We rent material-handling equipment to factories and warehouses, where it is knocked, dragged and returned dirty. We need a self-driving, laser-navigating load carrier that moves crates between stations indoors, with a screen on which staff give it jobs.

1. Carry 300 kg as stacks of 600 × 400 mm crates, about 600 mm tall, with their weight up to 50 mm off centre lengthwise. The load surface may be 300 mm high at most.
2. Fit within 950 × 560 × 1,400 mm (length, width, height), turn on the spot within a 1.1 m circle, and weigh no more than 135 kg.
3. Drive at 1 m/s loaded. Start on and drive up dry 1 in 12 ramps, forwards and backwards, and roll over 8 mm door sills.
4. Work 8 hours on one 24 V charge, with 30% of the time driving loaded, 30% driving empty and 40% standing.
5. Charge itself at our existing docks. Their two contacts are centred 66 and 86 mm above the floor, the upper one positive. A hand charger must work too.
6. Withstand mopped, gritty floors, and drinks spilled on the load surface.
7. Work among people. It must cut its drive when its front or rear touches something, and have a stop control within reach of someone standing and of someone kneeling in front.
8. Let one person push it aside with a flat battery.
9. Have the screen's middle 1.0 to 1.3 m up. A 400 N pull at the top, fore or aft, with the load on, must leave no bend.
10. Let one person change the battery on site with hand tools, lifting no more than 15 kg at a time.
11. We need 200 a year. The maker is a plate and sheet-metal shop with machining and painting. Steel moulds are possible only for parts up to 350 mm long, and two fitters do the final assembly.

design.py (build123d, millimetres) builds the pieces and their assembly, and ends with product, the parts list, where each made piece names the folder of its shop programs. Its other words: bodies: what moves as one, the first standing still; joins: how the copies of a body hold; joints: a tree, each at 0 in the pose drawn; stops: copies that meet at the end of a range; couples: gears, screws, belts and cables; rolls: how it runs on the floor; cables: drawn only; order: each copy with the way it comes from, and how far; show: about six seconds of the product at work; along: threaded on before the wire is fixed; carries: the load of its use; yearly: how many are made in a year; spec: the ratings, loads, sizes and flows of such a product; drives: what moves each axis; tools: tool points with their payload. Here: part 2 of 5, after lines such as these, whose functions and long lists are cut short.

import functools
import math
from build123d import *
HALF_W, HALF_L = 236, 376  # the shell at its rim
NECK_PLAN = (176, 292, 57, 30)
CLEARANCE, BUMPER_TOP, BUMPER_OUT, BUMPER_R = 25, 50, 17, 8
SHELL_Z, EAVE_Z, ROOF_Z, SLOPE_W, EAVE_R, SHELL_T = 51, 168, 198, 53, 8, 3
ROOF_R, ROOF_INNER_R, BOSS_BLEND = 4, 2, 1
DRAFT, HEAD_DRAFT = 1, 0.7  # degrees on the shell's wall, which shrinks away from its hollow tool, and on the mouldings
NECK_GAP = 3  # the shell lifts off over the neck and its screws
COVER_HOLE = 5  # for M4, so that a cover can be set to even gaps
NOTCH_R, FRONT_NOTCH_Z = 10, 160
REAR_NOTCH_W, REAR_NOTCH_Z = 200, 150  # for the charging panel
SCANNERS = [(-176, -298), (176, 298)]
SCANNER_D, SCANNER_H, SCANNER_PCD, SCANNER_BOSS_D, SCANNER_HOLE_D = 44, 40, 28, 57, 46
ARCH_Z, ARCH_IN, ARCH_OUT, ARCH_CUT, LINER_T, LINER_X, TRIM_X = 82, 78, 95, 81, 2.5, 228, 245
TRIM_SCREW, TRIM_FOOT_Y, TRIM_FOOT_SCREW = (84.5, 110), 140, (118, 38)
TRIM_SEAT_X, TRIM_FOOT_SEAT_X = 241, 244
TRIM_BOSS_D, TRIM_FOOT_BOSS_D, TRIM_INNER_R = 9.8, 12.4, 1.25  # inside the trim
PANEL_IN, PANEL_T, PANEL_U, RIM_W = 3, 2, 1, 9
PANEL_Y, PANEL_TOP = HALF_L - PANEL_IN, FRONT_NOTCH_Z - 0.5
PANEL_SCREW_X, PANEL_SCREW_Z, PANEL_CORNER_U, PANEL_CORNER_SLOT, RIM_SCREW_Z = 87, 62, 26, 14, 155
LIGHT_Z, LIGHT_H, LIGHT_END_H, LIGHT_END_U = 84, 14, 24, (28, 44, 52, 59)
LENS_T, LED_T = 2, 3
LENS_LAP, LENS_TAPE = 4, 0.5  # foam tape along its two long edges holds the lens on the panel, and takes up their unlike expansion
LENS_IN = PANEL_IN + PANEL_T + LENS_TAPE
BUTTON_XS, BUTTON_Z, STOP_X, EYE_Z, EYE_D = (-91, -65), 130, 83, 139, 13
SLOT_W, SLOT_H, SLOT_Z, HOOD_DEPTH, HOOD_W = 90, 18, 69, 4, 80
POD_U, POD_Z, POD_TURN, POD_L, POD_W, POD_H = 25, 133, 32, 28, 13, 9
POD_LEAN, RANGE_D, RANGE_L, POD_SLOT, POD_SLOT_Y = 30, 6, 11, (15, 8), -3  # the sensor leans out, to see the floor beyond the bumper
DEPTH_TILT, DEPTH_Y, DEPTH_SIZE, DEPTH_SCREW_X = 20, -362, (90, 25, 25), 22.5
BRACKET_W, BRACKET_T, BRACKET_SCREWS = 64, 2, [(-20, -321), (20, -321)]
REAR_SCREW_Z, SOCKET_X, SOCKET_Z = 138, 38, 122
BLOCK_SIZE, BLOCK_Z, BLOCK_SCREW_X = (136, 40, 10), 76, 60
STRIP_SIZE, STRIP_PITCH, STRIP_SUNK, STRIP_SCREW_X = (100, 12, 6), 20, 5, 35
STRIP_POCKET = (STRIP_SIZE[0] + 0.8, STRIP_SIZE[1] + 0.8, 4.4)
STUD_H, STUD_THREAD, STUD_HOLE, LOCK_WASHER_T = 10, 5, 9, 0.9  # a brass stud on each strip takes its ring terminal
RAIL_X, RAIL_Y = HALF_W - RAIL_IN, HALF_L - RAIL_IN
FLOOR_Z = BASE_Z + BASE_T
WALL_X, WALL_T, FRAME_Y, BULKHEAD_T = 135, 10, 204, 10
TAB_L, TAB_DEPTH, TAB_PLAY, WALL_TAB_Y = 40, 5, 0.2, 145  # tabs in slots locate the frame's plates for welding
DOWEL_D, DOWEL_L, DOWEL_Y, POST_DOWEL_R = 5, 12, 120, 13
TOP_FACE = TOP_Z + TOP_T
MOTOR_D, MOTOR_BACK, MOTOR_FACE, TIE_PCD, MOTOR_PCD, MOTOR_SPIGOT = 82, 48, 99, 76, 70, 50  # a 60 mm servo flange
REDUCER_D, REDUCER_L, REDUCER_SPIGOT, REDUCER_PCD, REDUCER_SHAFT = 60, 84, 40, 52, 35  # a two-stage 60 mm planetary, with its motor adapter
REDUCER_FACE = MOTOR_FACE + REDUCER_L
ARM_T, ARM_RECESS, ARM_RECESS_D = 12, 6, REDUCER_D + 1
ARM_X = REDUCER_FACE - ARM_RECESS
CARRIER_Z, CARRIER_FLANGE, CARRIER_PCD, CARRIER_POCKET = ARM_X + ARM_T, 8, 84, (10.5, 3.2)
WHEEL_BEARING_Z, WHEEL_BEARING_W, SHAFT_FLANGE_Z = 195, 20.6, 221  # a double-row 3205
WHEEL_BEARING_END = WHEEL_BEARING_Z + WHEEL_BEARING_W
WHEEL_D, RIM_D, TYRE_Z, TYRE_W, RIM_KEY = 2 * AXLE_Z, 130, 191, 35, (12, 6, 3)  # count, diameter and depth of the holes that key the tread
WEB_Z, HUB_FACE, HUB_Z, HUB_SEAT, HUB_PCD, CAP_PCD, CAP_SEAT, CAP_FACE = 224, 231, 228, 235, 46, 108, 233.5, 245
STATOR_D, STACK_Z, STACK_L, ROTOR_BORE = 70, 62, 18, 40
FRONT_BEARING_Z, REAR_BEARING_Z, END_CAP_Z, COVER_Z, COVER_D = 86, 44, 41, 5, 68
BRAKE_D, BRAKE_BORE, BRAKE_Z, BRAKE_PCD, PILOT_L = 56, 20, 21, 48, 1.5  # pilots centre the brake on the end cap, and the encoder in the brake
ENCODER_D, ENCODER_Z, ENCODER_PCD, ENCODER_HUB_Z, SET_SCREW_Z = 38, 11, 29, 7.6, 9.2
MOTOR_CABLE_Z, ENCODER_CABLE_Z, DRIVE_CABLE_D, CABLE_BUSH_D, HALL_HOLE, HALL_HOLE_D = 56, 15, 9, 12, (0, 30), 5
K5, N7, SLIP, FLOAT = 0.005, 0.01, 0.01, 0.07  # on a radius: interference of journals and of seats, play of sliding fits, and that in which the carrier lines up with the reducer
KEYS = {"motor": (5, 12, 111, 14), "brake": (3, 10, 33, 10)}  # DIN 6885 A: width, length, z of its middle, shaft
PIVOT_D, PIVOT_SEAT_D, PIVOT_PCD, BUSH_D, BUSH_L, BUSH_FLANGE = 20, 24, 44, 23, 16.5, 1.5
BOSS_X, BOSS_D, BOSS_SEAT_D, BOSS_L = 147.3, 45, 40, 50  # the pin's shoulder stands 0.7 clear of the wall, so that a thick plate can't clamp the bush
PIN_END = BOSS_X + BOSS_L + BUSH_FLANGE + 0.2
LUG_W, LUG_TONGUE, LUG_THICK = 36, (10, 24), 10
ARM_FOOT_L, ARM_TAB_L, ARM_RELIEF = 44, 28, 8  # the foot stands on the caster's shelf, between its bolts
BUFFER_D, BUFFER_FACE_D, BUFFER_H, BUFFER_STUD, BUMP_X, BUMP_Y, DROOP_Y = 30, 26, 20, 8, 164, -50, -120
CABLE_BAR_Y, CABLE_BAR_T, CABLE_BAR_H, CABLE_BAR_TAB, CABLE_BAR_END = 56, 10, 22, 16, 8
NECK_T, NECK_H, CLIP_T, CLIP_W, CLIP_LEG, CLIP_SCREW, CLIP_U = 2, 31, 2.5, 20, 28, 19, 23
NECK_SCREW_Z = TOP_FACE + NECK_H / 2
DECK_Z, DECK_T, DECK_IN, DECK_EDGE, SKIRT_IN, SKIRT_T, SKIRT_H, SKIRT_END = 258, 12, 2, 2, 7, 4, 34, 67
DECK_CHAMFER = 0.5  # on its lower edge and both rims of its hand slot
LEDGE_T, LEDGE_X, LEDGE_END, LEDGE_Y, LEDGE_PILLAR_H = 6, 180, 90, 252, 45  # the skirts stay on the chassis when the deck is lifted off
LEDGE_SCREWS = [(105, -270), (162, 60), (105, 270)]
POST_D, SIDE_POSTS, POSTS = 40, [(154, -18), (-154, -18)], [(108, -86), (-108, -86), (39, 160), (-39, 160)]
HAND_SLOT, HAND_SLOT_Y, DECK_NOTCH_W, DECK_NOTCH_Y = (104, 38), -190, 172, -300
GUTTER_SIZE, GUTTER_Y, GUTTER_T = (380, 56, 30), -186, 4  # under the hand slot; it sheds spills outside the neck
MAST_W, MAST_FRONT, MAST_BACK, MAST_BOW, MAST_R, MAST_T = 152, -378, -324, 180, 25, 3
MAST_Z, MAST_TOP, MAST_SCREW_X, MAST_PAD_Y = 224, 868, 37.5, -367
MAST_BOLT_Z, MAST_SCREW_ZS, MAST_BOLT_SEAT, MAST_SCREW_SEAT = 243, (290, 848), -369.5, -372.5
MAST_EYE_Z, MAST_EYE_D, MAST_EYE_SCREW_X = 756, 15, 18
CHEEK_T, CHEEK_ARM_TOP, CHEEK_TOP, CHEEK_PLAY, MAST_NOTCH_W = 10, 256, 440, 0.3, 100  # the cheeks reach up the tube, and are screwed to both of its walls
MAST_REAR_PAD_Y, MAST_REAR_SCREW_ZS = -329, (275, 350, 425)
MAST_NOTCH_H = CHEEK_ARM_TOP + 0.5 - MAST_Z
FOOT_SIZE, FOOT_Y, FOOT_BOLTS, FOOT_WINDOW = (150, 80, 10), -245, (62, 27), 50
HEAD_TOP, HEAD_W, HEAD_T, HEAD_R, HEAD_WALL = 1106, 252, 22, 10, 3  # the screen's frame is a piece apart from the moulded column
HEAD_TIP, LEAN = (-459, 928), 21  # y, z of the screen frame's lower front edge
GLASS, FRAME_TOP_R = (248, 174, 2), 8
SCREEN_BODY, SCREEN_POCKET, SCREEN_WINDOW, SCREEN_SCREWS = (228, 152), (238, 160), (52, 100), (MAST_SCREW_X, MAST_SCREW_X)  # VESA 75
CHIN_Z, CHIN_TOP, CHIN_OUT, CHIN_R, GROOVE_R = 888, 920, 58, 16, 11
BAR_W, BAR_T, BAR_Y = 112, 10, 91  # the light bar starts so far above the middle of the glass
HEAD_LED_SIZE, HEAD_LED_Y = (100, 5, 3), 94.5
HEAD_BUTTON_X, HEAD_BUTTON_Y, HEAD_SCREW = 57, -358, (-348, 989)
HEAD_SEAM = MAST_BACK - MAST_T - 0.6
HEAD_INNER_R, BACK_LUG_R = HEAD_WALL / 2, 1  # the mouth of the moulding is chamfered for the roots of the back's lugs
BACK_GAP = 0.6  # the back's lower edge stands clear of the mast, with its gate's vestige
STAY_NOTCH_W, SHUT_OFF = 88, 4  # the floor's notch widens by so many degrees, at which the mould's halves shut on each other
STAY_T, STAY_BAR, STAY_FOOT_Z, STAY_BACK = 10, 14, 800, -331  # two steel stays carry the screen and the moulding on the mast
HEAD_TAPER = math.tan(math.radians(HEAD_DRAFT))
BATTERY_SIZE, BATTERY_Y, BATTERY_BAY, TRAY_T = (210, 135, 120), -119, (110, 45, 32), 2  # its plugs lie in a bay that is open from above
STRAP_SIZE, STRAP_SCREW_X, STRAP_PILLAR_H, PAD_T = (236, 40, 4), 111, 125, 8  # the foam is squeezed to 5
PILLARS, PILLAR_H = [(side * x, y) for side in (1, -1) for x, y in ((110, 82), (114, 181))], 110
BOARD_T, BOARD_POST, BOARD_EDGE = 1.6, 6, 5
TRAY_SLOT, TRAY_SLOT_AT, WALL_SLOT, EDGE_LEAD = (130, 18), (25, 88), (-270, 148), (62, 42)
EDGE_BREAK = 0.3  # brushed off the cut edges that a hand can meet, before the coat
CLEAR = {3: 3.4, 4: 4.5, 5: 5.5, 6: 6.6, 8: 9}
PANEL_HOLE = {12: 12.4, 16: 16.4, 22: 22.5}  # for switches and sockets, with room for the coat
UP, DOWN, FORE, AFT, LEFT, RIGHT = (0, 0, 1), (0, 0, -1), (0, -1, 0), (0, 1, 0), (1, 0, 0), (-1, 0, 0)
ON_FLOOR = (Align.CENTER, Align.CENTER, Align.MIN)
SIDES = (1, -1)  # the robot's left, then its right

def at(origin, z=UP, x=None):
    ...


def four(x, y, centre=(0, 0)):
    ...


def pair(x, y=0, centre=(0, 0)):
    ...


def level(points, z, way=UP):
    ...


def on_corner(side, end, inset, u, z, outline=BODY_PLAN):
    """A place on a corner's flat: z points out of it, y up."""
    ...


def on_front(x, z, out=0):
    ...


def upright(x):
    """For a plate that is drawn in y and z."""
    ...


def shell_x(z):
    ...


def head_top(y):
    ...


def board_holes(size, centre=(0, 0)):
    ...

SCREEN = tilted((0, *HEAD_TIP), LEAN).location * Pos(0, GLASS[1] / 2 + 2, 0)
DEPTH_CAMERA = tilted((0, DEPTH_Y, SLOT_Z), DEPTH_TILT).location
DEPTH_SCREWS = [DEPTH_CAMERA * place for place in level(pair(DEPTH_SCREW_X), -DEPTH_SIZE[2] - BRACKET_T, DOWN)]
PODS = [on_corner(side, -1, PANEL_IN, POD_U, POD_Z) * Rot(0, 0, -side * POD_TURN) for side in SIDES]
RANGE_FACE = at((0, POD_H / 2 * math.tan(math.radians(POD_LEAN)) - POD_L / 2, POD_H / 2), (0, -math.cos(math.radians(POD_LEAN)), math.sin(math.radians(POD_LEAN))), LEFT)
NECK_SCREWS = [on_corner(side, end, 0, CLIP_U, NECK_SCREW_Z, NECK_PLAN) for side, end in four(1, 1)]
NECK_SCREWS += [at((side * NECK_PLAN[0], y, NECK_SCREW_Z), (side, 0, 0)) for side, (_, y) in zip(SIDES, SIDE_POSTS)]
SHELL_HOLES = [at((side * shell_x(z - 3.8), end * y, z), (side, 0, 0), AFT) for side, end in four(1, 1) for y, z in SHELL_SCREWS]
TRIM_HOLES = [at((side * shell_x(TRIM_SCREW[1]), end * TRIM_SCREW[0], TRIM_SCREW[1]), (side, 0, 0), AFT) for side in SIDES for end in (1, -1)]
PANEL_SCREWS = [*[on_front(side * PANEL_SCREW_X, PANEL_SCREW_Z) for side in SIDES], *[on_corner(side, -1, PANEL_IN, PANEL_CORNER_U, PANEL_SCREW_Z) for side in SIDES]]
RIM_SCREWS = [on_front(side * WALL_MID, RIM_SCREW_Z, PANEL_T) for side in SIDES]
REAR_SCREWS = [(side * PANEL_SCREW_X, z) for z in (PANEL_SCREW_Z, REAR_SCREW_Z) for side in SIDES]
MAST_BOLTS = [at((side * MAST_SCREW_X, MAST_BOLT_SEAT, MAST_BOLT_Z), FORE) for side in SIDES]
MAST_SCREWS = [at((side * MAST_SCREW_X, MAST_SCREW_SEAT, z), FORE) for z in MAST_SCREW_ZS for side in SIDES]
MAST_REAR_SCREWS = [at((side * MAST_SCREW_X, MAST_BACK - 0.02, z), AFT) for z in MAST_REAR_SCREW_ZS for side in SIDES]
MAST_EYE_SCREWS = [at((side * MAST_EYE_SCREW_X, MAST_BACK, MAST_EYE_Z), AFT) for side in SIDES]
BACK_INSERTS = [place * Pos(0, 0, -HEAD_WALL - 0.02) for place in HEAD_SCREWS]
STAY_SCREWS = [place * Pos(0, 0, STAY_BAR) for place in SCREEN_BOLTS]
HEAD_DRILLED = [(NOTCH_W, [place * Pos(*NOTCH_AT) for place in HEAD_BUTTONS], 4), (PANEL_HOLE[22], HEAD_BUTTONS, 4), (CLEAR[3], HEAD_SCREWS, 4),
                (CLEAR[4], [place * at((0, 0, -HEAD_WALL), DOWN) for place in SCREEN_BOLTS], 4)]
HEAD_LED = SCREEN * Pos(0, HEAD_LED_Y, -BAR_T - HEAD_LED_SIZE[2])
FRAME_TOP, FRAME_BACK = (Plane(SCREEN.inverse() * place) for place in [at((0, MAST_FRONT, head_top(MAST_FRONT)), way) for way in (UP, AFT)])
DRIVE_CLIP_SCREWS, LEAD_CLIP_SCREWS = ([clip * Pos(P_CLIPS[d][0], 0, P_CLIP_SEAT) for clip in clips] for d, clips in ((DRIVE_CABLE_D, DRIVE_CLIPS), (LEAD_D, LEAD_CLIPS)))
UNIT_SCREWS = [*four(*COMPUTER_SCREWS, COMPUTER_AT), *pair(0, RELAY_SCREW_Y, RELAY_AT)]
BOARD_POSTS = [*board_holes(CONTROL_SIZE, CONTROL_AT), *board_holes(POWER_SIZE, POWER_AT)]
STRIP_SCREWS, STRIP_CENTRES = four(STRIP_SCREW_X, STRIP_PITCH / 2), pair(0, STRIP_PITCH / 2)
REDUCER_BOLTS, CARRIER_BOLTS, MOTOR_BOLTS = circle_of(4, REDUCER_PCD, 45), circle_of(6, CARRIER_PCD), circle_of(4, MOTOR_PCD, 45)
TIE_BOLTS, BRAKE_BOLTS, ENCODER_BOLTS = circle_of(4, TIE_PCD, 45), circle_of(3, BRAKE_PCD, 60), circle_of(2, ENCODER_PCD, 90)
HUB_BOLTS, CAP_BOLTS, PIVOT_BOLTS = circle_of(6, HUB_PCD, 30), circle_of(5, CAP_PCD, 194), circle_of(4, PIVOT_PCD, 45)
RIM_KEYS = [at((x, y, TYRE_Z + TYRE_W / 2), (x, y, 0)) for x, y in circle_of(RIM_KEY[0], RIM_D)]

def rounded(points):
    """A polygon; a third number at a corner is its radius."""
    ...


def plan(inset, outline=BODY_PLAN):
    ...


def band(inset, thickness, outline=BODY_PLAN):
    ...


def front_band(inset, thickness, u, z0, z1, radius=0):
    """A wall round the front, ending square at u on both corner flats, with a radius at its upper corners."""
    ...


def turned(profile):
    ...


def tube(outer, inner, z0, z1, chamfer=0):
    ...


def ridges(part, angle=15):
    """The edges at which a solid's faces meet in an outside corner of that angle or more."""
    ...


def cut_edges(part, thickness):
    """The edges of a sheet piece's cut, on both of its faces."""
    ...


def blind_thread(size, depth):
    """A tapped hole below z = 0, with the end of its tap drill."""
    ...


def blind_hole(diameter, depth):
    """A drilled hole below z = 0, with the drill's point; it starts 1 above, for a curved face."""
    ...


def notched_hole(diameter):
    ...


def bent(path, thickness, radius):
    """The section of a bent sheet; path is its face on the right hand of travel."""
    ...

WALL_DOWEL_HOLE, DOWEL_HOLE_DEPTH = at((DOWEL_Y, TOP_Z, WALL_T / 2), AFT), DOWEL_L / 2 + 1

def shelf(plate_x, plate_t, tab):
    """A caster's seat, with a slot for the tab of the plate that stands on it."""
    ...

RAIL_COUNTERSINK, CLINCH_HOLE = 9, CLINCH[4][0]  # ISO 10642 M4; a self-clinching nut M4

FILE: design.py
def make_arm_lug():
    """It carries the rubber stop; its shoulders butt on the arm, in whose notch its tongue lies."""
    reach = ARM_X - BUMP_X
    with BuildPart() as plate:
        with BuildSketch():
            half = [(-14, LUG_W / 2, 10), (reach, LUG_W / 2), (reach, LUG_TONGUE[1] / 2), (reach + LUG_TONGUE[0], LUG_TONGUE[1] / 2)]
            add(rounded([(x, side * y, *r) for side in SIDES for x, y, *r in half[::side]]))
        extrude(amount=LUG_THICK)
        Hole(8 / 2)
    return plate.part


def make_arm_shelf():
    return shelf(ARM_X, ARM_T, ARM_TAB_L)


CABLE_BAR_THREADS = [at((place.position.X, CABLE_BAR_H / 2, CABLE_BAR_T / 2), AFT) for place in DRIVE_CLIP_SCREWS[:2]]


def make_cable_bar():
    """It runs in from the arm behind the motor, and carries the clips of the drive's two cables."""
    half = [(CABLE_BAR_END, CABLE_BAR_H / 2, 3), (ARM_X, CABLE_BAR_H / 2), (ARM_X, CABLE_BAR_TAB / 2), (ARM_X + TAB_DEPTH, CABLE_BAR_TAB / 2)]
    with BuildPart() as bar:
        with BuildSketch():
            add(rounded([(x, side * y, *r) for side in SIDES for x, y, *r in half[::side]]))
        extrude(amount=CABLE_BAR_T)
        with Locations(*CABLE_BAR_THREADS):
            add(blind_thread(5, 10), mode=Mode.SUBTRACT)
    return bar.part


BOSS_PROFILE = [(BUSH_D / 2, 0, 1), (BOSS_D / 2, 0, 1), (BOSS_D / 2, ARM_X - BOSS_X), (BOSS_SEAT_D / 2 - 0.025, ARM_X - BOSS_X), (BOSS_SEAT_D / 2 - 0.025, BOSS_L, 1), (BUSH_D / 2, BOSS_L, 1)]
PIN_PROFILE = [(0, WALL_X - 10), (30, WALL_X - 10, 1), (30, WALL_X, 0.5), (PIVOT_SEAT_D / 2 - 0.01, WALL_X), (PIVOT_SEAT_D / 2 - 0.01, BOSS_X - BUSH_FLANGE - 0.1, 0.5),
               (PIVOT_D / 2 - 0.02, BOSS_X - BUSH_FLANGE - 0.1), (PIVOT_D / 2 - 0.02, PIN_END, 1), (0, PIN_END)]
KEEPER_D, KEEPER_T, PIN_THREAD = 32, 4, 14


def make_pivot_boss():
    return turned(BOSS_PROFILE)


def make_pivot_pin():
    with BuildPart() as pin:
        add(turned(PIN_PROFILE))
        with Locations(*PIVOT_BOLTS):
            Hole(CLEAR[6] / 2, PIN_END)
        with Locations((0, 0, PIN_END)):
            add(blind_thread(8, PIN_THREAD), mode=Mode.SUBTRACT)
    return pin.part


def make_keeper():
    with BuildPart() as keeper:
        Cylinder(KEEPER_D / 2, KEEPER_T, align=ON_FLOOR)
        Hole(CLEAR[8] / 2)
    return keeper.part


# ---- Drive unit ----
HOUSING_OUTSIDE = [(MOTOR_D / 2, MOTOR_BACK, 0.5), (MOTOR_D / 2, MOTOR_FACE, 0.5), (MOTOR_SPIGOT / 2 - 0.01, MOTOR_FACE), (MOTOR_SPIGOT / 2 - 0.01, MOTOR_FACE + 3, 0.5)]
HOUSING_INSIDE = [(13.5, MOTOR_FACE + 3), (13.5, FRONT_BEARING_Z + 9), (16 + SLIP, FRONT_BEARING_Z + 9), (16 + SLIP, FRONT_BEARING_Z, 0.5), (33.5, FRONT_BEARING_Z), (33.5, STACK_Z + STACK_L),
                  (STATOR_D / 2 + 0.02, STACK_Z + STACK_L), (STATOR_D / 2 + 0.02, MOTOR_BACK, 0.5)]  # seats of a 6002 and of the stator
END_CAP_PROFILE = [(10, END_CAP_Z), (BRAKE_D / 2 + SLIP, END_CAP_Z), (BRAKE_D / 2 + SLIP, END_CAP_Z - PILOT_L, 0.3), (COVER_D / 2 - 2.05, END_CAP_Z - PILOT_L, 0.3), (COVER_D / 2 - 2.05, END_CAP_Z),
                   (MOTOR_D / 2, END_CAP_Z, 0.5), (MOTOR_D / 2, MOTOR_BACK, 0.5), (STATOR_D / 2 - SLIP, MOTOR_BACK), (STATOR_D / 2 - SLIP, MOTOR_BACK + 2, 0.5), (17, MOTOR_BACK + 2),
                   (17, REAR_BEARING_Z + 8, 0.5), (13 + SLIP, REAR_BEARING_Z + 8, 0.5), (13 + SLIP, REAR_BEARING_Z - 1), (10, REAR_BEARING_Z - 1)]  # seat of a 6000 and its wave washer
COVER_PROFILE = [(0, COVER_Z), (COVER_D / 2, COVER_Z, 1), (COVER_D / 2, END_CAP_Z - 3), (MOTOR_D / 2, END_CAP_Z - 3, 0.5), (MOTOR_D / 2, END_CAP_Z), (COVER_D / 2 - 2, END_CAP_Z, 0.5),
                 (COVER_D / 2 - 2, COVER_Z + 2), (0, COVER_Z + 2)]
ROTOR_SHAFT_PROFILE = [(0, ENCODER_HUB_Z), (4 - SLIP, ENCODER_HUB_Z, 0.3), (4 - SLIP, BRAKE_Z + 1), (5 - SLIP, BRAKE_Z + 1, 0.5),
                       (5 - SLIP, REAR_BEARING_Z - 2), (5 + K5, REAR_BEARING_Z - 1), (5 + K5, REAR_BEARING_Z + 8), (7, REAR_BEARING_Z + 8), (7, STACK_Z),
                       (ROTOR_BORE / 2 - 0.02, STACK_Z, 0.5), (ROTOR_BORE / 2 - 0.02, STACK_Z + STACK_L), (22, STACK_Z + STACK_L), (22, FRONT_BEARING_Z - 3, 0.5), (9.5, FRONT_BEARING_Z - 3),
                       (9.5, FRONT_BEARING_Z), (7.5 + K5, FRONT_BEARING_Z), (7.5 + K5, FRONT_BEARING_Z + 10, 0.3), (7 - SLIP, FRONT_BEARING_Z + 10), (7 - SLIP, 120, 0.5), (0, 120)]
CARRIER_PROFILE = [(17.5, CARRIER_Z - 2.5), (REDUCER_SPIGOT / 2 - FLOAT, CARRIER_Z - 2.5, 0.5), (REDUCER_SPIGOT / 2 - FLOAT, CARRIER_Z), (49, CARRIER_Z, 0.5), (49, CARRIER_Z + CARRIER_FLANGE, 0.5),
                   (33, CARRIER_Z + CARRIER_FLANGE), (33, SHAFT_FLANGE_Z - 1, 1), (26 - N7, SHAFT_FLANGE_Z - 1, 0.5), (26 - N7, WHEEL_BEARING_Z), (22.5, WHEEL_BEARING_Z), (22.5, WHEEL_BEARING_Z - 1),
                   (17.5, WHEEL_BEARING_Z - 1)]  # seat of the 3205; its inner ring is backed up through the bore while the shaft is pressed in
BORE_GROOVE_D, BORE_GROOVE_W = 55, 2.15  # for a DIN 472 52 x 2
SHAFT_END, SHAFT_KEY_END, GROOVE_D, GROOVE_W, SPIGOT_D, SHAFT_KEYWAY = 190, REDUCER_FACE + REDUCER_SHAFT + 1, 23.9, 1.3, 28, (5, 9.3)  # groove for a DIN 471 25 x 1.2
WHEEL_SHAFT_PROFILE = [(7 + SLIP, SHAFT_END, 0.5), (12.5 + K5, SHAFT_END, 1), (12.5 + K5, WHEEL_BEARING_END), (16, WHEEL_BEARING_END), (16, SHAFT_FLANGE_Z), (31, SHAFT_FLANGE_Z, 0.5),
                       (31, HUB_Z, 0.5), (SPIGOT_D / 2 - 0.015, HUB_Z), (SPIGOT_D / 2 - 0.015, HUB_Z + 5, 0.5), (10, HUB_Z + 5, 0.5), (10, SHAFT_KEY_END), (7 + SLIP, SHAFT_KEY_END)]
HUB_PROFILE = [(SPIGOT_D / 2, HUB_Z, 0.5), (32, HUB_Z), (32, WEB_Z), (RIM_D / 2 - 7, WEB_Z), (RIM_D / 2 - 7, TYRE_Z, 1), (RIM_D / 2, TYRE_Z), (RIM_D / 2, TYRE_Z + TYRE_W), (59, HUB_FACE), (40, HUB_FACE),
               (38, HUB_SEAT), (SPIGOT_D / 2, HUB_SEAT, 0.5)]
CAP_PROFILE = [(0, CAP_FACE), (46, CAP_FACE), (69, 230), (69, 227), (64.5, 227), (59.5, HUB_FACE), (44, HUB_FACE), (38, CAP_FACE - 3), (0, CAP_FACE - 3)]
MOTOR_THREAD, TIE_THREAD, CAP_COUNTERBORE = 9, 11, 8
MOTOR_BUSH = at((MOTOR_D / 2, 0, MOTOR_CABLE_Z), (1, 0, 0))
COVER_BUSH = at((COVER_D / 2, 0, ENCODER_CABLE_Z), (1, 0, 0))


def key_place(name):
    width, _, z, shaft = KEYS[name]
    return at((shaft / 2 - 0.6 * width, 0, z), (1, 0, 0), UP)


def make_key(name):
    width, length = KEYS[name][:2]
    with BuildPart() as key:
        with BuildSketch():
            SlotOverall(length, width)
        extrude(amount=width)
    return key.part


def make_motor_housing():
    with BuildPart() as housing:
        add(turned(HOUSING_OUTSIDE + HOUSING_INSIDE))
        with Locations(*level(MOTOR_BOLTS, MOTOR_FACE)):
            add(blind_thread(5, MOTOR_THREAD), mode=Mode.SUBTRACT)
        with Locations(*level(TIE_BOLTS, MOTOR_BACK, DOWN)):
            add(blind_thread(3, TIE_THREAD), mode=Mode.SUBTRACT)
        with Locations(MOTOR_BUSH):
            Hole(CABLE_BUSH_D / 2, 8)
    return housing.part


def make_motor_end_cap():
    with BuildPart() as cap:
        add(turned(END_CAP_PROFILE))
        for size, points in ((CLEAR[3], TIE_BOLTS), (3, BRAKE_BOLTS), (HALL_HOLE_D, [HALL_HOLE])):
            with Locations(*level(points, END_CAP_Z)):
                Hole(size / 2)
    return cap.part


def make_motor_cover():
    with BuildPart() as cover:
        add(turned(COVER_PROFILE))
        with Locations(*level(TIE_BOLTS, END_CAP_Z)):
            Hole(CLEAR[3] / 2)
        with Locations(COVER_BUSH):
            Hole(CABLE_BUSH_D / 2, 5)
    return cover.part


def make_rotor_shaft():
    with BuildPart() as shaft:
        add(turned(ROTOR_SHAFT_PROFILE))
        for name in KEYS:
            with Locations(key_place(name)):
                add(make_key(name), mode=Mode.SUBTRACT)
    return shaft.part


def make_bearing_carrier():
    with BuildPart() as carrier:
        add(turned(CARRIER_PROFILE))
        add(tube(BORE_GROOVE_D, 50, WHEEL_BEARING_END, WHEEL_BEARING_END + BORE_GROOVE_W), mode=Mode.SUBTRACT)
        with Locations(*level(CARRIER_BOLTS, CARRIER_Z)):
            Hole(CLEAR[6] / 2)
        with Locations(*level(REDUCER_BOLTS, CARRIER_Z)):
            Hole(CARRIER_POCKET[0] / 2, CARRIER_POCKET[1])  # for the heads of the reducer's screws
    return carrier.part


def make_wheel_shaft():
    with BuildPart() as shaft:
        add(turned(WHEEL_SHAFT_PROFILE))
        add(tube(30, GROOVE_D, WHEEL_BEARING_Z - GROOVE_W, WHEEL_BEARING_Z), mode=Mode.SUBTRACT)
        with BuildSketch(Plane.XY.offset(SHAFT_END)):
            Rectangle(*SHAFT_KEYWAY[::-1], align=(Align.MIN, Align.CENTER))
        extrude(amount=SHAFT_KEY_END - SHAFT_END, mode=Mode.SUBTRACT)
        with Locations(*level(HUB_BOLTS, HUB_Z)):
            Hole(6 / 2)
    return shaft.part


def make_wheel_hub():
    with BuildPart() as hub:
        add(turned(HUB_PROFILE))
        for size, points in ((CLEAR[6], HUB_BOLTS), (4, CAP_BOLTS)):
            with Locations(*level(points, HUB_FACE)):
                Hole(size / 2)
        with Locations(*RIM_KEYS):
            add(blind_hole(*RIM_KEY[1:]), mode=Mode.SUBTRACT)
    return hub.part


def make_tyre():
    with BuildPart() as tyre:
        add(tube(WHEEL_D, RIM_D, TYRE_Z, TYRE_Z + TYRE_W))
        fillet(tyre.edges().filter_by(GeomType.CIRCLE).group_by(SortBy.RADIUS)[-1], 4)
        with Locations(*RIM_KEYS):
            add(blind_hole(*RIM_KEY[1:]))  # it runs into the rim's holes
    return tyre.part


def make_wheel_cap():
    with BuildPart() as cap:
        add(turned(CAP_PROFILE))
        with Locations(*level(CAP_BOLTS, CAP_FACE)):
            CounterBoreHole(CLEAR[4] / 2, CAP_COUNTERBORE / 2, CAP_FACE - CAP_SEAT)
    return cap.part


# ---- Shell and trims ----
@functools.cache
def shell_skin(wall=0, low=SHELL_Z):
    """The shell as a solid, or with a wall the room inside it."""
    slope = math.atan2(ROOF_Z - EAVE_Z, SLOPE_W - HALF_W + shell_x(EAVE_Z))
    eave = EAVE_Z - wall * math.tan(math.pi / 4 - slope / 2)
    rows = [(low, wall + HALF_W - shell_x(low)), (eave, wall + HALF_W - shell_x(eave)), (ROOF_Z - wall, SLOPE_W + wall * math.tan(slope / 2))]
    with BuildPart() as skin:
        loft([Pos(0, 0, z) * plan(inset) for z, inset in rows], ruled=True)
        fillet([edge for edge in skin.edges() if abs(edge.center().Z - eave) < 0.01], EAVE_R - wall)
        radius, foot = SCANNER_BOSS_D / 2 - wall, EAVE_Z - 5
        with Locations(*[at((x, y, foot), UP, (-x, -y, 0)) for x, y in SCANNERS]):
            Cone(radius, radius - 1, ROOF_Z - wall - foot, align=ON_FLOOR)
        on_boss = lambda edge: any(all(math.dist(tuple(edge @ t)[:2], centre) < radius for t in (0, 0.5, 1)) for centre in SCANNERS)
        fillet([edge for edge in skin.edges() if on_boss(edge) and edge.center().Z < ROOF_Z - wall - 0.01], BOSS_BLEND + wall)
        fillet(skin.faces().sort_by(Axis.Z)[-1].edges(), ROOF_INNER_R if wall else ROOF_R)
    return skin.part


def arch(radius, low):
    with BuildSketch(Plane.YZ) as shape:
        with BuildLine():
            Polyline((radius, ARCH_Z), (radius, low), (-radius, low), (-radius, ARCH_Z))
            ThreePointArc((radius, ARCH_Z), (0, ARCH_Z + radius), (-radius, ARCH_Z))
        make_face()
    return shape.sketch


def make_shell():
    with BuildPart() as shell:
        add(shell_skin())
        add(shell_skin(SHELL_T, SHELL_Z - 1), mode=Mode.SUBTRACT)
        extrude(Pos(0, 0, ROOF_Z - 2 * SHELL_T) * plan(-NECK_GAP, NECK_PLAN), 3 * SHELL_T, mode=Mode.SUBTRACT)
        with Locations(*level(SCANNERS, ROOF_Z)):
            Hole(SCANNER_HOLE_D / 2, 2 * SHELL_T)
        extrude(arch(ARCH_CUT, 0), HALF_W + 5, both=True, mode=Mode.SUBTRACT)
        add(front_band(-5, 15, PANEL_U - 0.5, 0, FRONT_NOTCH_Z, NOTCH_R), mode=Mode.SUBTRACT)
        with BuildSketch(Plane.XZ.offset(-HALF_L)):
            RectangleRounded(REAR_NOTCH_W, 2 * REAR_NOTCH_Z, NOTCH_R)
        extrude(amount=10, both=True, mode=Mode.SUBTRACT)
        for size, places in ((COVER_HOLE, SHELL_HOLES), (CLEAR[3], TRIM_HOLES)):
            with Locations(*places):
                Hole(size / 2, 2 * SHELL_T)
    return shell.part


def trim_plane(x):
    return Plane.YZ.offset(x)


def trim_opening():
    return extrude(Pos(LINER_X, 0, 0) * arch(ARCH_IN, 0), 40, (1, 0, 0), taper=-DRAFT)


def trim_liner():
    """The back of the wall that goes through the shell."""
    return extrude(Pos(LINER_X, 0, 0) * arch(ARCH_IN + LINER_T - 0.4, 0), TRIM_X - LINER_X, (1, 0, 0), taper=-DRAFT, mode=Mode.PRIVATE)


def trim_hollow():
    """The channel in the arch and the boxes in its feet, round the screws' bosses and with rounded corners."""
    with BuildPart() as hollow:
        extrude(Pos(LINER_X, 0, 0) * arch(ARCH_OUT - LINER_T, CLEARANCE + LINER_T), TRIM_X - LINER_T - LINER_X, (1, 0, 0), taper=DRAFT)
        for foot in trim_feet(LINER_T):
            extrude(foot, HALF_W + BUMPER_OUT - LINER_T - LINER_X, (1, 0, 0), taper=DRAFT)
        add(trim_liner(), mode=Mode.SUBTRACT)
        for (y, z), boss in ((TRIM_SCREW, TRIM_BOSS_D), (TRIM_FOOT_SCREW, TRIM_FOOT_BOSS_D)):
            with Locations(*[at((LINER_X, end * y, z), LEFT, (0, end, 0)) for end in (1, -1)]):
                Cone(boss / 2, boss / 2 + 25 * math.tan(math.radians(DRAFT)), 25, align=ON_FLOOR, mode=Mode.SUBTRACT)
        fillet([edge for edge in ridges(hollow.part) if edge.center().X > LINER_X + 1], TRIM_INNER_R)
    return hollow.part


@functools.cache
def trim_room():
    """What lies behind the arch trim: the shell, the rail and its own hollow."""
    with BuildPart() as room:
        with Locations((0.1, 0, 0)):
            add(shell_skin())
        extrude(Plane.XZ * rounded([(0, 0), (RAIL_X, 0), (RAIL_X, SHELL_Z - 2), (HALF_W + 0.1, SHELL_Z - 0.5), (HALF_W + 0.1, SHELL_Z), (0, SHELL_Z)]), 200, both=True)
        add(trim_liner(), mode=Mode.SUBTRACT)
        add(trim_hollow())
    return room.part


def trim_feet(wall=0):
    """The feet close the bumpers' ends."""
    near, far, low, high = ARCH_OUT - 3 + wall, TRIM_FOOT_Y - wall, CLEARANCE + wall, SHELL_Z - 0.3 - wall
    return [trim_plane(LINER_X) * rounded([(end * near, low), (end * far, low), (end * far, high), (end * near, high)]) for end in (1, -1)]


def make_arch_trim():
    with BuildPart() as trim:
        for outline, face in ((Pos(LINER_X, 0, 0) * arch(ARCH_OUT, CLEARANCE), TRIM_X), *[(foot, HALF_W + BUMPER_OUT) for foot in trim_feet()]):
            with BuildPart() as body:
                extrude(outline, face - LINER_X, (1, 0, 0), taper=DRAFT)
                fillet([edge for edge in body.edges().group_by(Axis.X)[-1] if edge.center().Z > CLEARANCE + 1], 2)
        add(trim_room(), mode=Mode.SUBTRACT)
        add(trim_opening(), mode=Mode.SUBTRACT)
        for (y, z), seat, hole, head in ((TRIM_SCREW, TRIM_SEAT_X, CLEAR[3], 6.2), (TRIM_FOOT_SCREW, TRIM_FOOT_SEAT_X, CLEAR[4], 9)):
            with Locations(*[at((seat, end * y, z), (1, 0, 0)) for end in (1, -1)]):
                add(turned([(0, RAIL_X - seat), (hole / 2, RAIL_X - seat), (hole / 2 + 0.2, 0), (head / 2, 0), (head / 2 + 0.2, 10), (0, 10)]), mode=Mode.SUBTRACT)
    return trim.part


# ---- Front and rear panels ----
def light_window(inset, thickness):
    """The light strip's outline, with its raised ends."""
    tip, heel, top, step = LIGHT_END_U
    low, high, raised = LIGHT_Z, LIGHT_Z + LIGHT_H, LIGHT_Z + LIGHT_END_H
    with BuildPart() as light:
        add(front_band(inset, thickness, step, low, high))
        for side in SIDES:
            end = rounded([(-side * u, z) for u, z in ((tip, raised), (top, raised), (step, high), (step + 1, high), (step + 1, low), (heel, low))])
            extrude(on_corner(side, -1, inset + thickness, 0, 0) * end, thickness)
    return light.part


def make_front_panel(brushed=True):
    holes = [(PANEL_HOLE[16], [on_front(x, BUTTON_Z) for x in BUTTON_XS]), (PANEL_HOLE[12], [on_front(0, EYE_Z)]), (COVER_HOLE, PANEL_SCREWS[:2]), (CLEAR[3], RIM_SCREWS)]
    with BuildPart() as panel:
        add(front_band(PANEL_IN, PANEL_T, PANEL_U, SHELL_Z, PANEL_TOP, NOTCH_R - 0.5))
        add(light_window(PANEL_IN - 1, PANEL_T + 2), mode=Mode.SUBTRACT)
        with BuildSketch(Plane(on_front(0, 0))):
            with Locations((0, SLOT_Z)):
                RectangleRounded(SLOT_W, SLOT_H, 4)
            with Locations((STOP_X, BUTTON_Z)):
                add(notched_hole(PANEL_HOLE[22]))
        with BuildSketch(*[Plane(place) for place in PANEL_SCREWS[2:]]):
            SlotOverall(PANEL_CORNER_SLOT, COVER_HOLE)
        with BuildSketch(*[Plane(pod * Pos(0, POD_SLOT_Y)) for pod in PODS]):
            SlotOverall(*POD_SLOT, rotation=90)
        extrude(amount=2 * PANEL_T, both=True, mode=Mode.SUBTRACT)
        if brushed:
            chamfer(cut_edges(panel.part, PANEL_T), EDGE_BREAK)
        for size, places in holes:
            with Locations(*places):
                Hole(size / 2, 6)
    return panel.part


def make_camera_hood():
    """It lines the low slot, and narrows toward the depth camera."""
    with BuildPart() as hood:
        with BuildSketch():
            RectangleRounded(SLOT_W + 10, SLOT_H + 3.5, 4)
        extrude(amount=-HOOD_DEPTH)
        for depth, width in ((0, SLOT_W), (HOOD_DEPTH, HOOD_W)):
            with BuildSketch(Plane.XY.offset(-depth)):
                RectangleRounded(width, SLOT_H, 4)
        loft(mode=Mode.SUBTRACT)
    return hood.part

def make_panel_rim(brushed=True):
    with BuildPart() as rim:
        add(front_band(PANEL_IN - PANEL_T, PANEL_T, PANEL_U, SHELL_Z, PANEL_TOP, NOTCH_R - 0.5))
        add(front_band(0, 2 * PANEL_IN, PANEL_U + RIM_W, 0, PANEL_TOP - RIM_W, 3), mode=Mode.SUBTRACT)
        if brushed:
            chamfer(cut_edges(rim.part, PANEL_T), EDGE_BREAK)
        with Locations(*RIM_SCREWS):
            Hole(CLEAR[3] / 2, 4)
    return rim.part


def make_light_lens():
    return front_band(LENS_IN, LENS_T, LIGHT_END_U[0] - 2, LIGHT_Z - LENS_LAP, LIGHT_Z + LIGHT_END_H + LENS_LAP)


def make_lens_tape():
    return front_band(PANEL_IN + PANEL_T, LENS_TAPE, LIGHT_END_U[0] - 2, 0, LENS_LAP)


def make_sensor_pod():
    with BuildPart() as pod:
        with BuildSketch(Plane.YZ):
            add(rounded([(-POD_L / 2, 0), (POD_L / 2, 0), (POD_L / 2, 1.5), (-2, POD_H, 6), (2 * RANGE_FACE.position.Y + POD_L / 2, POD_H, 1)]))
        extrude(amount=POD_W / 2, both=True)
        with Locations(RANGE_FACE):
            Hole(RANGE_D / 2 + 0.1, RANGE_L + 3)
    return pod.part


def make_camera_bracket():
    top, lower = ((DEPTH_CAMERA * Pos(0, v, -DEPTH_SIZE[2])).position for v in (12, 0))
    heel = top.Y + (lower.Y - top.Y) * (FLOOR_Z - top.Z) / (lower.Z - top.Z)
    with BuildPart() as bracket:
        with BuildSketch(Plane.YZ):
            add(bent([(top.Y, top.Z), (heel, FLOOR_Z), (BRACKET_SCREWS[0][1] + 9, FLOOR_Z)], BRACKET_T, BRACKET_T))
        extrude(amount=BRACKET_W / 2, both=True)
        for size, places in ((3, DEPTH_SCREWS), (4, level(BRACKET_SCREWS, FLOOR_Z))):
            with Locations(*places):
                Hole(CLEAR[size] / 2, 4)
    return bracket.part


def make_rear_panel():
    half, top = REAR_NOTCH_W / 2 - 0.5, REAR_NOTCH_Z - 0.5
    with BuildPart() as panel:
        with BuildSketch():
            add(rounded([(-half, SHELL_Z), (half, SHELL_Z), (half, top, NOTCH_R - 0.5), (-half, top, NOTCH_R - 0.5)]))
            with Locations((0, BLOCK_Z)):
                RectangleRounded(STRIP_SIZE[0], STRIP_PITCH + 14, 4, mode=Mode.SUBTRACT)  # keeps the live screws off the steel
            for size, points in ((COVER_HOLE, REAR_SCREWS), (CLEAR[4], pair(BLOCK_SCREW_X, 0, (0, BLOCK_Z))), (PANEL_HOLE[22], [(SOCKET_X, SOCKET_Z)])):
                with Locations(*points):
                    Circle(size / 2, mode=Mode.SUBTRACT)
            with Locations((-SOCKET_X, SOCKET_Z)):  # for the main switch
                add(notched_hole(PANEL_HOLE[22]), mode=Mode.SUBTRACT)
        extrude(amount=PANEL_T)
    return panel.part


def make_contact_block():
    with BuildPart() as block:
        with BuildSketch():
            RectangleRounded(*BLOCK_SIZE[:2], 5)
        extrude(amount=BLOCK_SIZE[2])
        with BuildSketch(Plane.XY.offset(BLOCK_SIZE[2])):
            with Locations(*STRIP_CENTRES):
                RectangleRounded(*STRIP_POCKET)
        extrude(amount=-STRIP_SUNK, mode=Mode.SUBTRACT)
        for size, points in ((CLEAR[4], STRIP_SCREWS), (STUD_HOLE, STRIP_CENTRES), (4, pair(BLOCK_SCREW_X))):
            with Locations(*points):
                Hole(size / 2)
    return block.part


def make_contact_strip():
    with BuildPart() as strip:
        with BuildSketch():
            RectangleRounded(*STRIP_SIZE[:2], 4)
        extrude(amount=STRIP_SIZE[2])
        with Locations((0, 0), *pair(STRIP_SCREW_X)):
            Hole(4 / 2)
    return strip.part


# ---- Neck and deck ----
def make_neck_half():
    with BuildPart() as neck:
        with BuildSketch():
            add(band(0, NECK_T, NECK_PLAN))
            with Locations((0.25, 0)):
                Rectangle(HALF_W, 2 * HALF_L, align=(Align.MIN, Align.CENTER), mode=Mode.INTERSECT)
        extrude(amount=NECK_H / 2, both=True)
        with Locations(*[Pos(0, 0, -NECK_SCREW_Z) * place for place in NECK_SCREWS[::2]]):
            Hole(COVER_HOLE / 2, 4)
    return neck.part


CLIP_NUT = at((0, NECK_H / 2, -CLIP_T), DOWN)


def make_neck_clip():
    with BuildPart() as clip:
        with BuildSketch(Plane.YZ):
            add(bent([(CLIP_LEG, 0), (0, 0), (0, -CLIP_LEG)], CLIP_T, CLIP_T))
        extrude(amount=CLIP_W / 2, both=True)
        with Locations(CLIP_NUT):
            Hole(CLINCH_HOLE / 2, 4)
        with Locations(at((0, 0, -CLIP_SCREW), AFT)):
            Hole(CLEAR[4] / 2, 4)
    return clip.part


POST_H, POST_THREAD, POST_SIDE_THREAD = DECK_Z - TOP_FACE, 17, 8
POST_PROFILE = [(0, 0), (POST_D / 2, 0, 1), (POST_D / 2, POST_H, 1), (0, POST_H)]
POST_SIDE_HOLE, POST_DOWEL_HOLE = at((POST_D / 2, 0, NECK_H / 2), (1, 0, 0)), at((-POST_DOWEL_R, 0, 0), DOWN)


def make_post():
    with BuildPart() as post:
        add(turned(POST_PROFILE))
        with Locations(at((0, 0, POST_H)), at((0, 0, 0), DOWN)):
            add(blind_thread(8, POST_THREAD), mode=Mode.SUBTRACT)
    return post.part


def make_side_post():
    with BuildPart() as post:
        add(make_post())
        with Locations(POST_SIDE_HOLE):
            add(blind_thread(4, POST_SIDE_THREAD), mode=Mode.SUBTRACT)
        with Locations(POST_DOWEL_HOLE):
            add(blind_hole(DOWEL_D, DOWEL_HOLE_DEPTH), mode=Mode.SUBTRACT)
    return post.part


DECK_COUNTERSINK, LEDGE_HOLE = 18, 10  # ISO 10642 M8; for M8, so that a skirt can be set to even gaps


def deck_outline():
    with BuildSketch() as outline:
        add(plan(DECK_IN))
        with Locations((0, -HALF_L)):
            RectangleRounded(DECK_NOTCH_W, 2 * (HALF_L + DECK_NOTCH_Y), 8, mode=Mode.SUBTRACT)
    return outline.sketch


def hand_slot():
    with BuildSketch() as slot:
        with Locations((0, HAND_SLOT_Y)):
            RectangleRounded(*HAND_SLOT, 6)
    return slot.sketch


def make_deck(routed=True):
    """One person lifts it straight off the posts by its hand slot, and draws it back from the mast."""
    with BuildPart() as deck:
        extrude(deck_outline(), DECK_T)
        extrude(hand_slot(), DECK_T, mode=Mode.SUBTRACT)
        if routed:
            underside, top = deck.faces().filter_by(Axis.Z).sort_by(Axis.Z)
            chamfer(underside.edges() + top.inner_wires().edges(), DECK_CHAMFER)
            fillet(deck.faces().sort_by(Axis.Z)[-1].outer_wire().edges(), DECK_EDGE)
        with Locations(*level(SIDE_POSTS + POSTS, DECK_T)):
            CounterSinkHole(CLEAR[8] / 2, DECK_COUNTERSINK / 2, counter_sink_angle=90)
    return deck.part


def make_skirt_half(brushed=True):
    """It slides on from the side, and its end tucks in front of the mast."""
    with BuildPart() as skirt:
        with BuildSketch():
            add(band(SKIRT_IN, SKIRT_T))
            add(rounded([(0.25, HALF_L), (0.25, 0), (SKIRT_END, 0), (SKIRT_END, -HALF_L), (HALF_W, -HALF_L), (HALF_W, HALF_L)]), mode=Mode.INTERSECT)
        extrude(amount=SKIRT_H / 2, both=True)
        if brushed:
            chamfer(cut_edges(skirt.part, SKIRT_T), EDGE_BREAK)
    return skirt.part


def make_skirt_ledge():
    """It keeps the skirt's shape, and reaches in over the neck to three pillars; it stands back from the gutter's end."""
    spout_x, spout = GUTTER_SIZE[0] / 2 + 10, GUTTER_SIZE[1] / 2 + 6
    ear_x, ear_y, ear = *LEDGE_SCREWS[1], 16
    with BuildPart() as ledge:
        with BuildSketch():
            add(plan(SKIRT_IN + SKIRT_T))
            add(rounded([(LEDGE_END, -HALF_L), (LEDGE_END, -LEDGE_Y, 10), (spout_x, -LEDGE_Y, 10), (spout_x, GUTTER_Y + spout, 6), (LEDGE_X, GUTTER_Y + spout, 6),
                         (LEDGE_X, ear_y - ear, 10), (ear_x - ear, ear_y - ear, 10), (ear_x - ear, ear_y + ear, 10), (LEDGE_X, ear_y + ear, 10),
                         (LEDGE_X, LEDGE_Y, 10), (LEDGE_END, LEDGE_Y, 10), (LEDGE_END, HALF_L), (HALF_W, HALF_L), (HALF_W, -HALF_L)]), mode=Mode.INTERSECT)
            with Locations(*LEDGE_SCREWS):
                Circle(LEDGE_HOLE / 2, mode=Mode.SUBTRACT)
        extrude(amount=LEDGE_T / 2, both=True)
    return ledge.part


def make_gutter():
    length, width, height = GUTTER_SIZE
    with BuildPart() as gutter:
        with BuildSketch(Plane.YZ):
            add(bent([(-width / 2, height), (-width / 2, 0), (width / 2, 0), (width / 2, height)], GUTTER_T, GUTTER_T))
        extrude(amount=length / 2, both=True)
    return gutter.part


# ---- Mast and head ----
def make_mast_foot():
    with BuildPart() as foot:
        with BuildSketch():
            RectangleRounded(*FOOT_SIZE[:2], 8)
            RectangleRounded(FOOT_WINDOW, FOOT_WINDOW, 5, mode=Mode.SUBTRACT)  # round the mast's socket
            with Locations(*four(*FOOT_BOLTS)):
                Circle(CLEAR[8] / 2, mode=Mode.SUBTRACT)
        extrude(amount=FOOT_SIZE[2])
    return foot.part


CHEEK_BACK = MAST_REAR_PAD_Y - CHEEK_PLAY
CHEEK_THREADS = [at((y, z, CHEEK_T / 2), way) for y, zs, way in ((MAST_PAD_Y, (MAST_BOLT_Z, MAST_SCREW_ZS[0]), RIGHT), (CHEEK_BACK, MAST_REAR_SCREW_ZS, LEFT)) for z in zs]


def make_mast_cheek():
    low = TOP_FACE + FOOT_SIZE[2]
    with BuildPart() as cheek:
        with BuildSketch():
            add(rounded([(FOOT_Y + 33, low), (FOOT_Y + 33, low + 16), (FOOT_Y - 5, CHEEK_ARM_TOP, 10), (CHEEK_BACK, CHEEK_ARM_TOP), (CHEEK_BACK, CHEEK_TOP, 5), (MAST_PAD_Y, CHEEK_TOP, 5),
                         (MAST_PAD_Y, MAST_Z + 1), (FOOT_Y - 33, MAST_Z + 1, 10), (FOOT_Y - 33, low)]))
        extrude(amount=CHEEK_T)
        with Locations(*CHEEK_THREADS):
            add(blind_thread(5, 12), mode=Mode.SUBTRACT)
    return cheek.part


@functools.cache
def mast_outline(wall=0, out=0, draft=0):
    """The mast's section: bowed in front and flat behind. out moves its front forward, draft leans its sides in."""
    half, bow, front, back = MAST_W / 2 - wall, MAST_BOW - wall, MAST_FRONT + wall - out, MAST_BACK - wall
    narrow = half
    for _ in range(4):
        edge = front + bow - math.sqrt(bow**2 - narrow**2)
        narrow = half - (back - edge) * math.tan(math.radians(draft))
    with BuildSketch() as section:
        with BuildLine():
            ThreePointArc((-narrow, edge), (0, front), (narrow, edge))
            Polyline((narrow, edge), (half, back), (-half, back), (-narrow, edge))
        make_face()
        fillet(section.vertices().group_by(Axis.Y)[0], MAST_R - wall)
        fillet(section.vertices().group_by(Axis.Y)[-1], 3.5 - wall)
    return section.sketch


def mast_bore():
    with BuildSketch() as bore:
        add(mast_outline(MAST_T))
        with Locations(*pair(MAST_SCREW_X, 0, (0, MAST_PAD_Y - 10)), *pair(MAST_SCREW_X, 0, (0, MAST_REAR_PAD_Y + 10))):
            RectangleRounded(16, 20, 1, mode=Mode.SUBTRACT)  # flat pads under the screws
    return bore.sketch


MAST_COUNTERBORE, MAST_COUNTERSINK = 12, 11.2


def make_mast():
    with BuildPart() as mast:
        with BuildSketch(Plane.XY.offset(MAST_Z)):
            add(mast_outline())
            add(mast_bore(), mode=Mode.SUBTRACT)
        extrude(amount=MAST_TOP - MAST_Z)
        with BuildSketch(Plane(at((0, MAST_BACK, MAST_Z), AFT, (1, 0, 0)))):  # the notch rests on the cheeks until the screws draw the mast up
            RectangleRounded(MAST_NOTCH_W, 2 * MAST_NOTCH_H, 5.5)
        extrude(amount=MAST_REAR_PAD_Y - MAST_BACK - 1, mode=Mode.SUBTRACT)
        back, top = mast.faces().sort_by(Axis.Y)[-1], mast.faces().sort_by(Axis.Z)[-1]
        chamfer(mast.edges().group_by(Axis.Z)[0] + top.outer_wire().edges() + back.edges().filter_by_position(Axis.Z, MAST_Z, CHEEK_ARM_TOP + 1), EDGE_BREAK)
        with Locations(*[place * Pos(0, 0, 8) for place in MAST_BOLTS]):
            CounterBoreHole(CLEAR[5] / 2, MAST_COUNTERBORE / 2, 8, 14)
        with Locations(*[place * Pos(0, 0, 4) for place in MAST_SCREWS + MAST_REAR_SCREWS]):
            CounterSinkHole(CLEAR[5] / 2, MAST_COUNTERSINK / 2 + 4, 12, 90)
        with Locations(at((0, MAST_FRONT, MAST_EYE_Z), FORE)):
            Hole(MAST_EYE_D / 2, 6)
        with Locations(*MAST_EYE_SCREWS):
            Hole(CLEAR[3] / 2, 5)
    return mast.part


def head_column(wall=0):
    """The mast's section carried on upward, with the chin that runs forward to the screen; it ends at the screen frame and at the back."""
    slope = math.atan2(CHIN_OUT, CHIN_TOP - CHIN_Z)
    lift, radius = wall * math.tan(slope / 2), CHIN_R + wall
    start = CHIN_Z - CHIN_R * math.tan(slope / 2)
    blend = [(start + radius * math.sin(slope * k / 4), radius * (1 - math.cos(slope * k / 4))) for k in range(5)]
    rows = lambda points: [Pos(0, 0, z) * mast_outline(wall, out, HEAD_DRAFT) for z, out in points]
    low, front = (SCREEN * Pos(0, -GLASS[1] / 2 - 22, -HEAD_T - wall)).position, MAST_FRONT + wall
    side_view = [(HEAD_SEAM, MAST_TOP + wall), (low.Y, MAST_TOP + wall + (HEAD_SEAM - low.Y) * HEAD_TAPER), (low.Y, low.Z),
                 (front, low.Z + (front - low.Y) / math.tan(math.radians(LEAN))), (front, head_top(front) - wall), (HEAD_SEAM, head_top(HEAD_SEAM) - wall)]
    with BuildPart() as column:
        loft(rows([(MAST_TOP - 1, 0), blend[0]]))
        loft(rows(blend))
        loft(rows([blend[-1], (CHIN_TOP + lift, CHIN_OUT), (HEAD_TOP + 1, CHIN_OUT)]), ruled=True)
        extrude(Plane.YZ * rounded(side_view), MAST_W, both=True, mode=Mode.INTERSECT)
        add(chin_groove(GROOVE_R + wall), mode=Mode.SUBTRACT)
    return column.part


def chin_groove(radius):
    way = Vector(0, -CHIN_OUT, CHIN_TOP - CHIN_Z).normalized()
    start = Vector(0, MAST_FRONT, CHIN_Z) + Vector(0, -way.Z, way.Y) * 4 + way * 3
    with BuildPart() as groove:
        with BuildSketch(Plane(start, way, (1, 0, 0))) as half:
            with Locations((45, 0)):
                SlotCenterToCenter(90, 2 * radius)
            split(bisect_by=Plane.XZ)
        revolve(half.sketch, Axis(start, way))
    return groove.part


@functools.cache
def head_room():
    with BuildPart() as room:
        add(head_column(HEAD_WALL))
        fillet([edge for edge in ridges(room.part) if edge.center().Y < HEAD_SEAM - 1], HEAD_INNER_R)
        rim, top = HEAD_WALL - BACK_LUG_R, head_top(HEAD_SEAM)
        with BuildSketch(Plane.XZ.offset(-HEAD_SEAM)):  # the mouth's chamfer
            with Locations((0, (MAST_TOP + top) / 2)):
                RectangleRounded(MAST_W - 2 * rim, top - MAST_TOP - 2 * rim, HEAD_INNER_R + BACK_LUG_R)
        extrude(amount=2 * BACK_LUG_R, taper=45)
        depth = HEAD_SEAM - MAST_PAD_Y + 0.5
        lean = 2 * depth * math.tan(math.radians(SHUT_OFF))
        with BuildPart() as notch:  # the floor opens round the stays
            with BuildSketch(Plane.XZ.offset(-HEAD_SEAM)):
                with Locations((0, MAST_TOP + HEAD_WALL)):
                    Rectangle(STAY_NOTCH_W + lean, 2 * HEAD_WALL + lean)
            extrude(amount=depth, taper=SHUT_OFF)
            fillet(notch.edges().group_by(Axis.Y)[0].filter_by(Axis.Z), HEAD_INNER_R)
    return room.part


def on_stay(along, depth):
    """y and z of a point behind the moulding's front wall."""
    return tuple((SCREEN * Pos(0, along, -HEAD_T - HEAD_WALL - depth)).position)[1:]


STAY_THREAD = at((MAST_PAD_Y, MAST_SCREW_ZS[1], STAY_T / 2), (-1, 0, 0))
STAY_HOLES = [upright(MAST_SCREW_X - STAY_T / 2).inverse() * place for place in STAY_SCREWS[::2]]


def make_head_stay():
    """Its foot lies on the mast's pad, and its bar behind two of the screen's screws."""
    with BuildPart() as stay:
        with BuildSketch():
            add(rounded([(MAST_PAD_Y, STAY_FOOT_Z, 5), (MAST_PAD_Y + 14, STAY_FOOT_Z, 5), (STAY_BACK, MAST_SCREW_ZS[1] - 10, 20), (STAY_BACK, CHIN_Z + 12, 20), (*on_stay(-54, STAY_BAR), 8),
                         (*on_stay(48, STAY_BAR), 3), (*on_stay(48, 0), 3), (*on_stay(-58, 0), 8), (MAST_FRONT - 42, CHIN_TOP + 3, 8), (MAST_PAD_Y, CHIN_Z + 6, 15)]))
        extrude(amount=STAY_T)
        with Locations(STAY_THREAD):
            add(blind_thread(5, 12), mode=Mode.SUBTRACT)
        with Locations(*STAY_HOLES):
            Hole(CLEAR[4] / 2, STAY_BAR + 1)
    return stay.part


def make_head_shell(drilled=True):
    with BuildPart() as head:
        add(head_column())
        add(head_room(), mode=Mode.SUBTRACT)
        with BuildSketch(Plane(at((SCREEN * Pos(0, 0, -HEAD_T - HEAD_WALL / 2)).position, AFT, (1, 0, 0))).offset(-30)):
            RectangleRounded(SCREEN_WINDOW[0] + 2, SCREEN_WINDOW[1] + 2, 8)
        extrude(amount=60, taper=HEAD_DRAFT, mode=Mode.SUBTRACT)
        holes = [(8, [at((0, MAST_FRONT, HEAD_LED.position.Z - 2), FORE)], HEAD_WALL)]
        for size, places, depth in holes + (HEAD_DRILLED if drilled else []):
            with Locations(*places):
                Hole(size / 2, depth)
    return head.part


def make_head_back(drilled=True):
    y, z = HEAD_SCREW
    wall_x = lambda y: MAST_W / 2 - HEAD_WALL - 0.05 - (MAST_BACK - HEAD_WALL - y) * HEAD_TAPER
    with BuildPart() as back:
        with BuildSketch(Plane.XZ.offset(-HEAD_SEAM)):
            with Locations((0, MAST_TOP + BACK_GAP)):
                Rectangle(MAST_W, HEAD_TOP + 0.2 - MAST_TOP - BACK_GAP, align=(Align.CENTER, Align.MIN))
        extrude(amount=HEAD_SEAM - MAST_BACK, taper=2)
        fillet(back.edges().group_by(Axis.Y)[-1], 2.5)
        for side in SIDES:  # lugs for the inserts
            for level_y, thick, long in ((HEAD_SEAM, 5, 60), (y - 7, 4.4, 14)):
                with BuildSketch(Plane.XZ.offset(-level_y)):
                    with Locations((side * (wall_x(level_y) - thick / 2), z)):
                        RectangleRounded(thick, long, HEAD_INNER_R)
            loft()
        inner_face = back.faces().filter_by(Axis.Y).sort_by(Axis.Y)[-2]
        fillet([edge for root in inner_face.inner_wires() for edge in root.edges()], BACK_LUG_R)
        if drilled:
            with Locations(*BACK_INSERTS):
                Hole(4 / 2, 6)
    return back.part


def screen_slab():
    """The screen frame's outer shape; z = 0 is the face of the glass."""
    with BuildPart() as slab:
        with BuildSketch():
            with Locations((0, -GLASS[1] / 2 - 2)):
                RectangleRounded(HEAD_W, 230, HEAD_R, align=(Align.CENTER, Align.MIN))
        extrude(amount=-HEAD_T)
        split(bisect_by=FRAME_TOP, keep=Keep.BOTTOM)
        fillet(slab.faces().sort_by(Axis.Y)[-1].edges().sort_by(Axis.X)[::3], FRAME_TOP_R)
        split(bisect_by=FRAME_BACK, keep=Keep.BOTTOM)
    return slab.part


def bar_outline(gap=0):
    return Pos(0, BAR_Y + 15) * RectangleRounded(BAR_W + 2 * gap, 30 + 2 * gap, 3 + gap, mode=Mode.PRIVATE)


def screen_pockets():
    """Outline and depth of the pockets for the glass, the screen's body, the light bar and its LEDs."""
    pocket = lambda y, size, radius: Pos(0, y) * RectangleRounded(*size, radius, mode=Mode.PRIVATE)
    return [(pocket(0, (GLASS[0] + 0.6, GLASS[1] + 0.6), HEAD_R - 1.7), GLASS[2] + 0.3), (pocket(0, SCREEN_POCKET, 6.5), HEAD_T - HEAD_WALL), (bar_outline(0.3), BAR_T),
            (pocket(HEAD_LED_Y, (HEAD_LED_SIZE[0] + 6, HEAD_LED_SIZE[1] + 1), 2.8), BAR_T + HEAD_LED_SIZE[2])]


def make_screen_frame():
    pockets = screen_pockets()
    with BuildPart() as frame:
        add(screen_slab())
        for outline, depth in pockets:
            extrude(outline, -depth, mode=Mode.SUBTRACT)
        with BuildSketch():
            RectangleRounded(*SCREEN_WINDOW, 6.5)
            with Locations(*four(*SCREEN_SCREWS), (0, HEAD_LED_Y)):
                Circle(CLEAR[4] / 2)
        extrude(amount=-HEAD_T, mode=Mode.SUBTRACT)
    return frame.part


def make_light_bar():
    outline = bar_outline()
    with BuildPart() as bar:
        add(screen_slab())
        extrude(outline, -BAR_T, mode=Mode.INTERSECT)
    return bar.part


# ---- Carriers of the electrics ----
def make_battery_tray():
    half = BATTERY_SIZE[1] / 2 + 2 * TRAY_T
    with BuildPart() as tray:
        with BuildSketch(Plane.YZ):
            add(bent([(-half, 25), (-half, 0), (half, 0), (half, 25)], TRAY_T, TRAY_T))
        extrude(amount=STRAP_SIZE[0] / 2, both=True)
        with Locations(*pair(STRAP_SCREW_X)):
            Hole(CLEAR[5] / 2)
    return tray.part


def make_battery_strap():
    with BuildPart() as strap:
        with BuildSketch():
            RectangleRounded(*STRAP_SIZE[:2], 5)
        extrude(amount=STRAP_SIZE[2])
        with Locations(*pair(STRAP_SCREW_X)):
            Hole(CLEAR[5] / 2)
    return strap.part


def make_battery_pad():
    with BuildPart() as pad:
        Box(BATTERY_SIZE[0] - 20, STRAP_SIZE[1] - 10, PAD_T, align=(Align.CENTER, Align.CENTER, Align.MAX))
    return pad.part


def make_electronics_tray():
    half, front, back, flange = 124, -40, 190, 12
    with BuildPart() as tray:
        with BuildSketch(Plane.XZ.offset(-back)):
            add(bent([(half, -flange), (half, TRAY_T), (-half, TRAY_T), (-half, -flange)], TRAY_T, TRAY_T))
        extrude(amount=back - front)
        with BuildSketch():
            with Locations(TRAY_SLOT_AT):
                SlotOverall(*TRAY_SLOT)  # cables from below
            for size, points in ((CLEAR[5], PILLARS), (CLINCH_HOLE, UNIT_SCREWS), (4.2, BOARD_POSTS)):
                with Locations(*points):
                    Circle(size / 2)
        extrude(amount=TRAY_T, mode=Mode.SUBTRACT)
    return tray.part


def board(size):
    with BuildPart() as bare:
        with BuildSketch():
            Rectangle(*size)
            with Locations(*board_holes(size)):
                Circle(3.2 / 2, mode=Mode.SUBTRACT)
        extrude(amount=BOARD_T)
    return bare.part
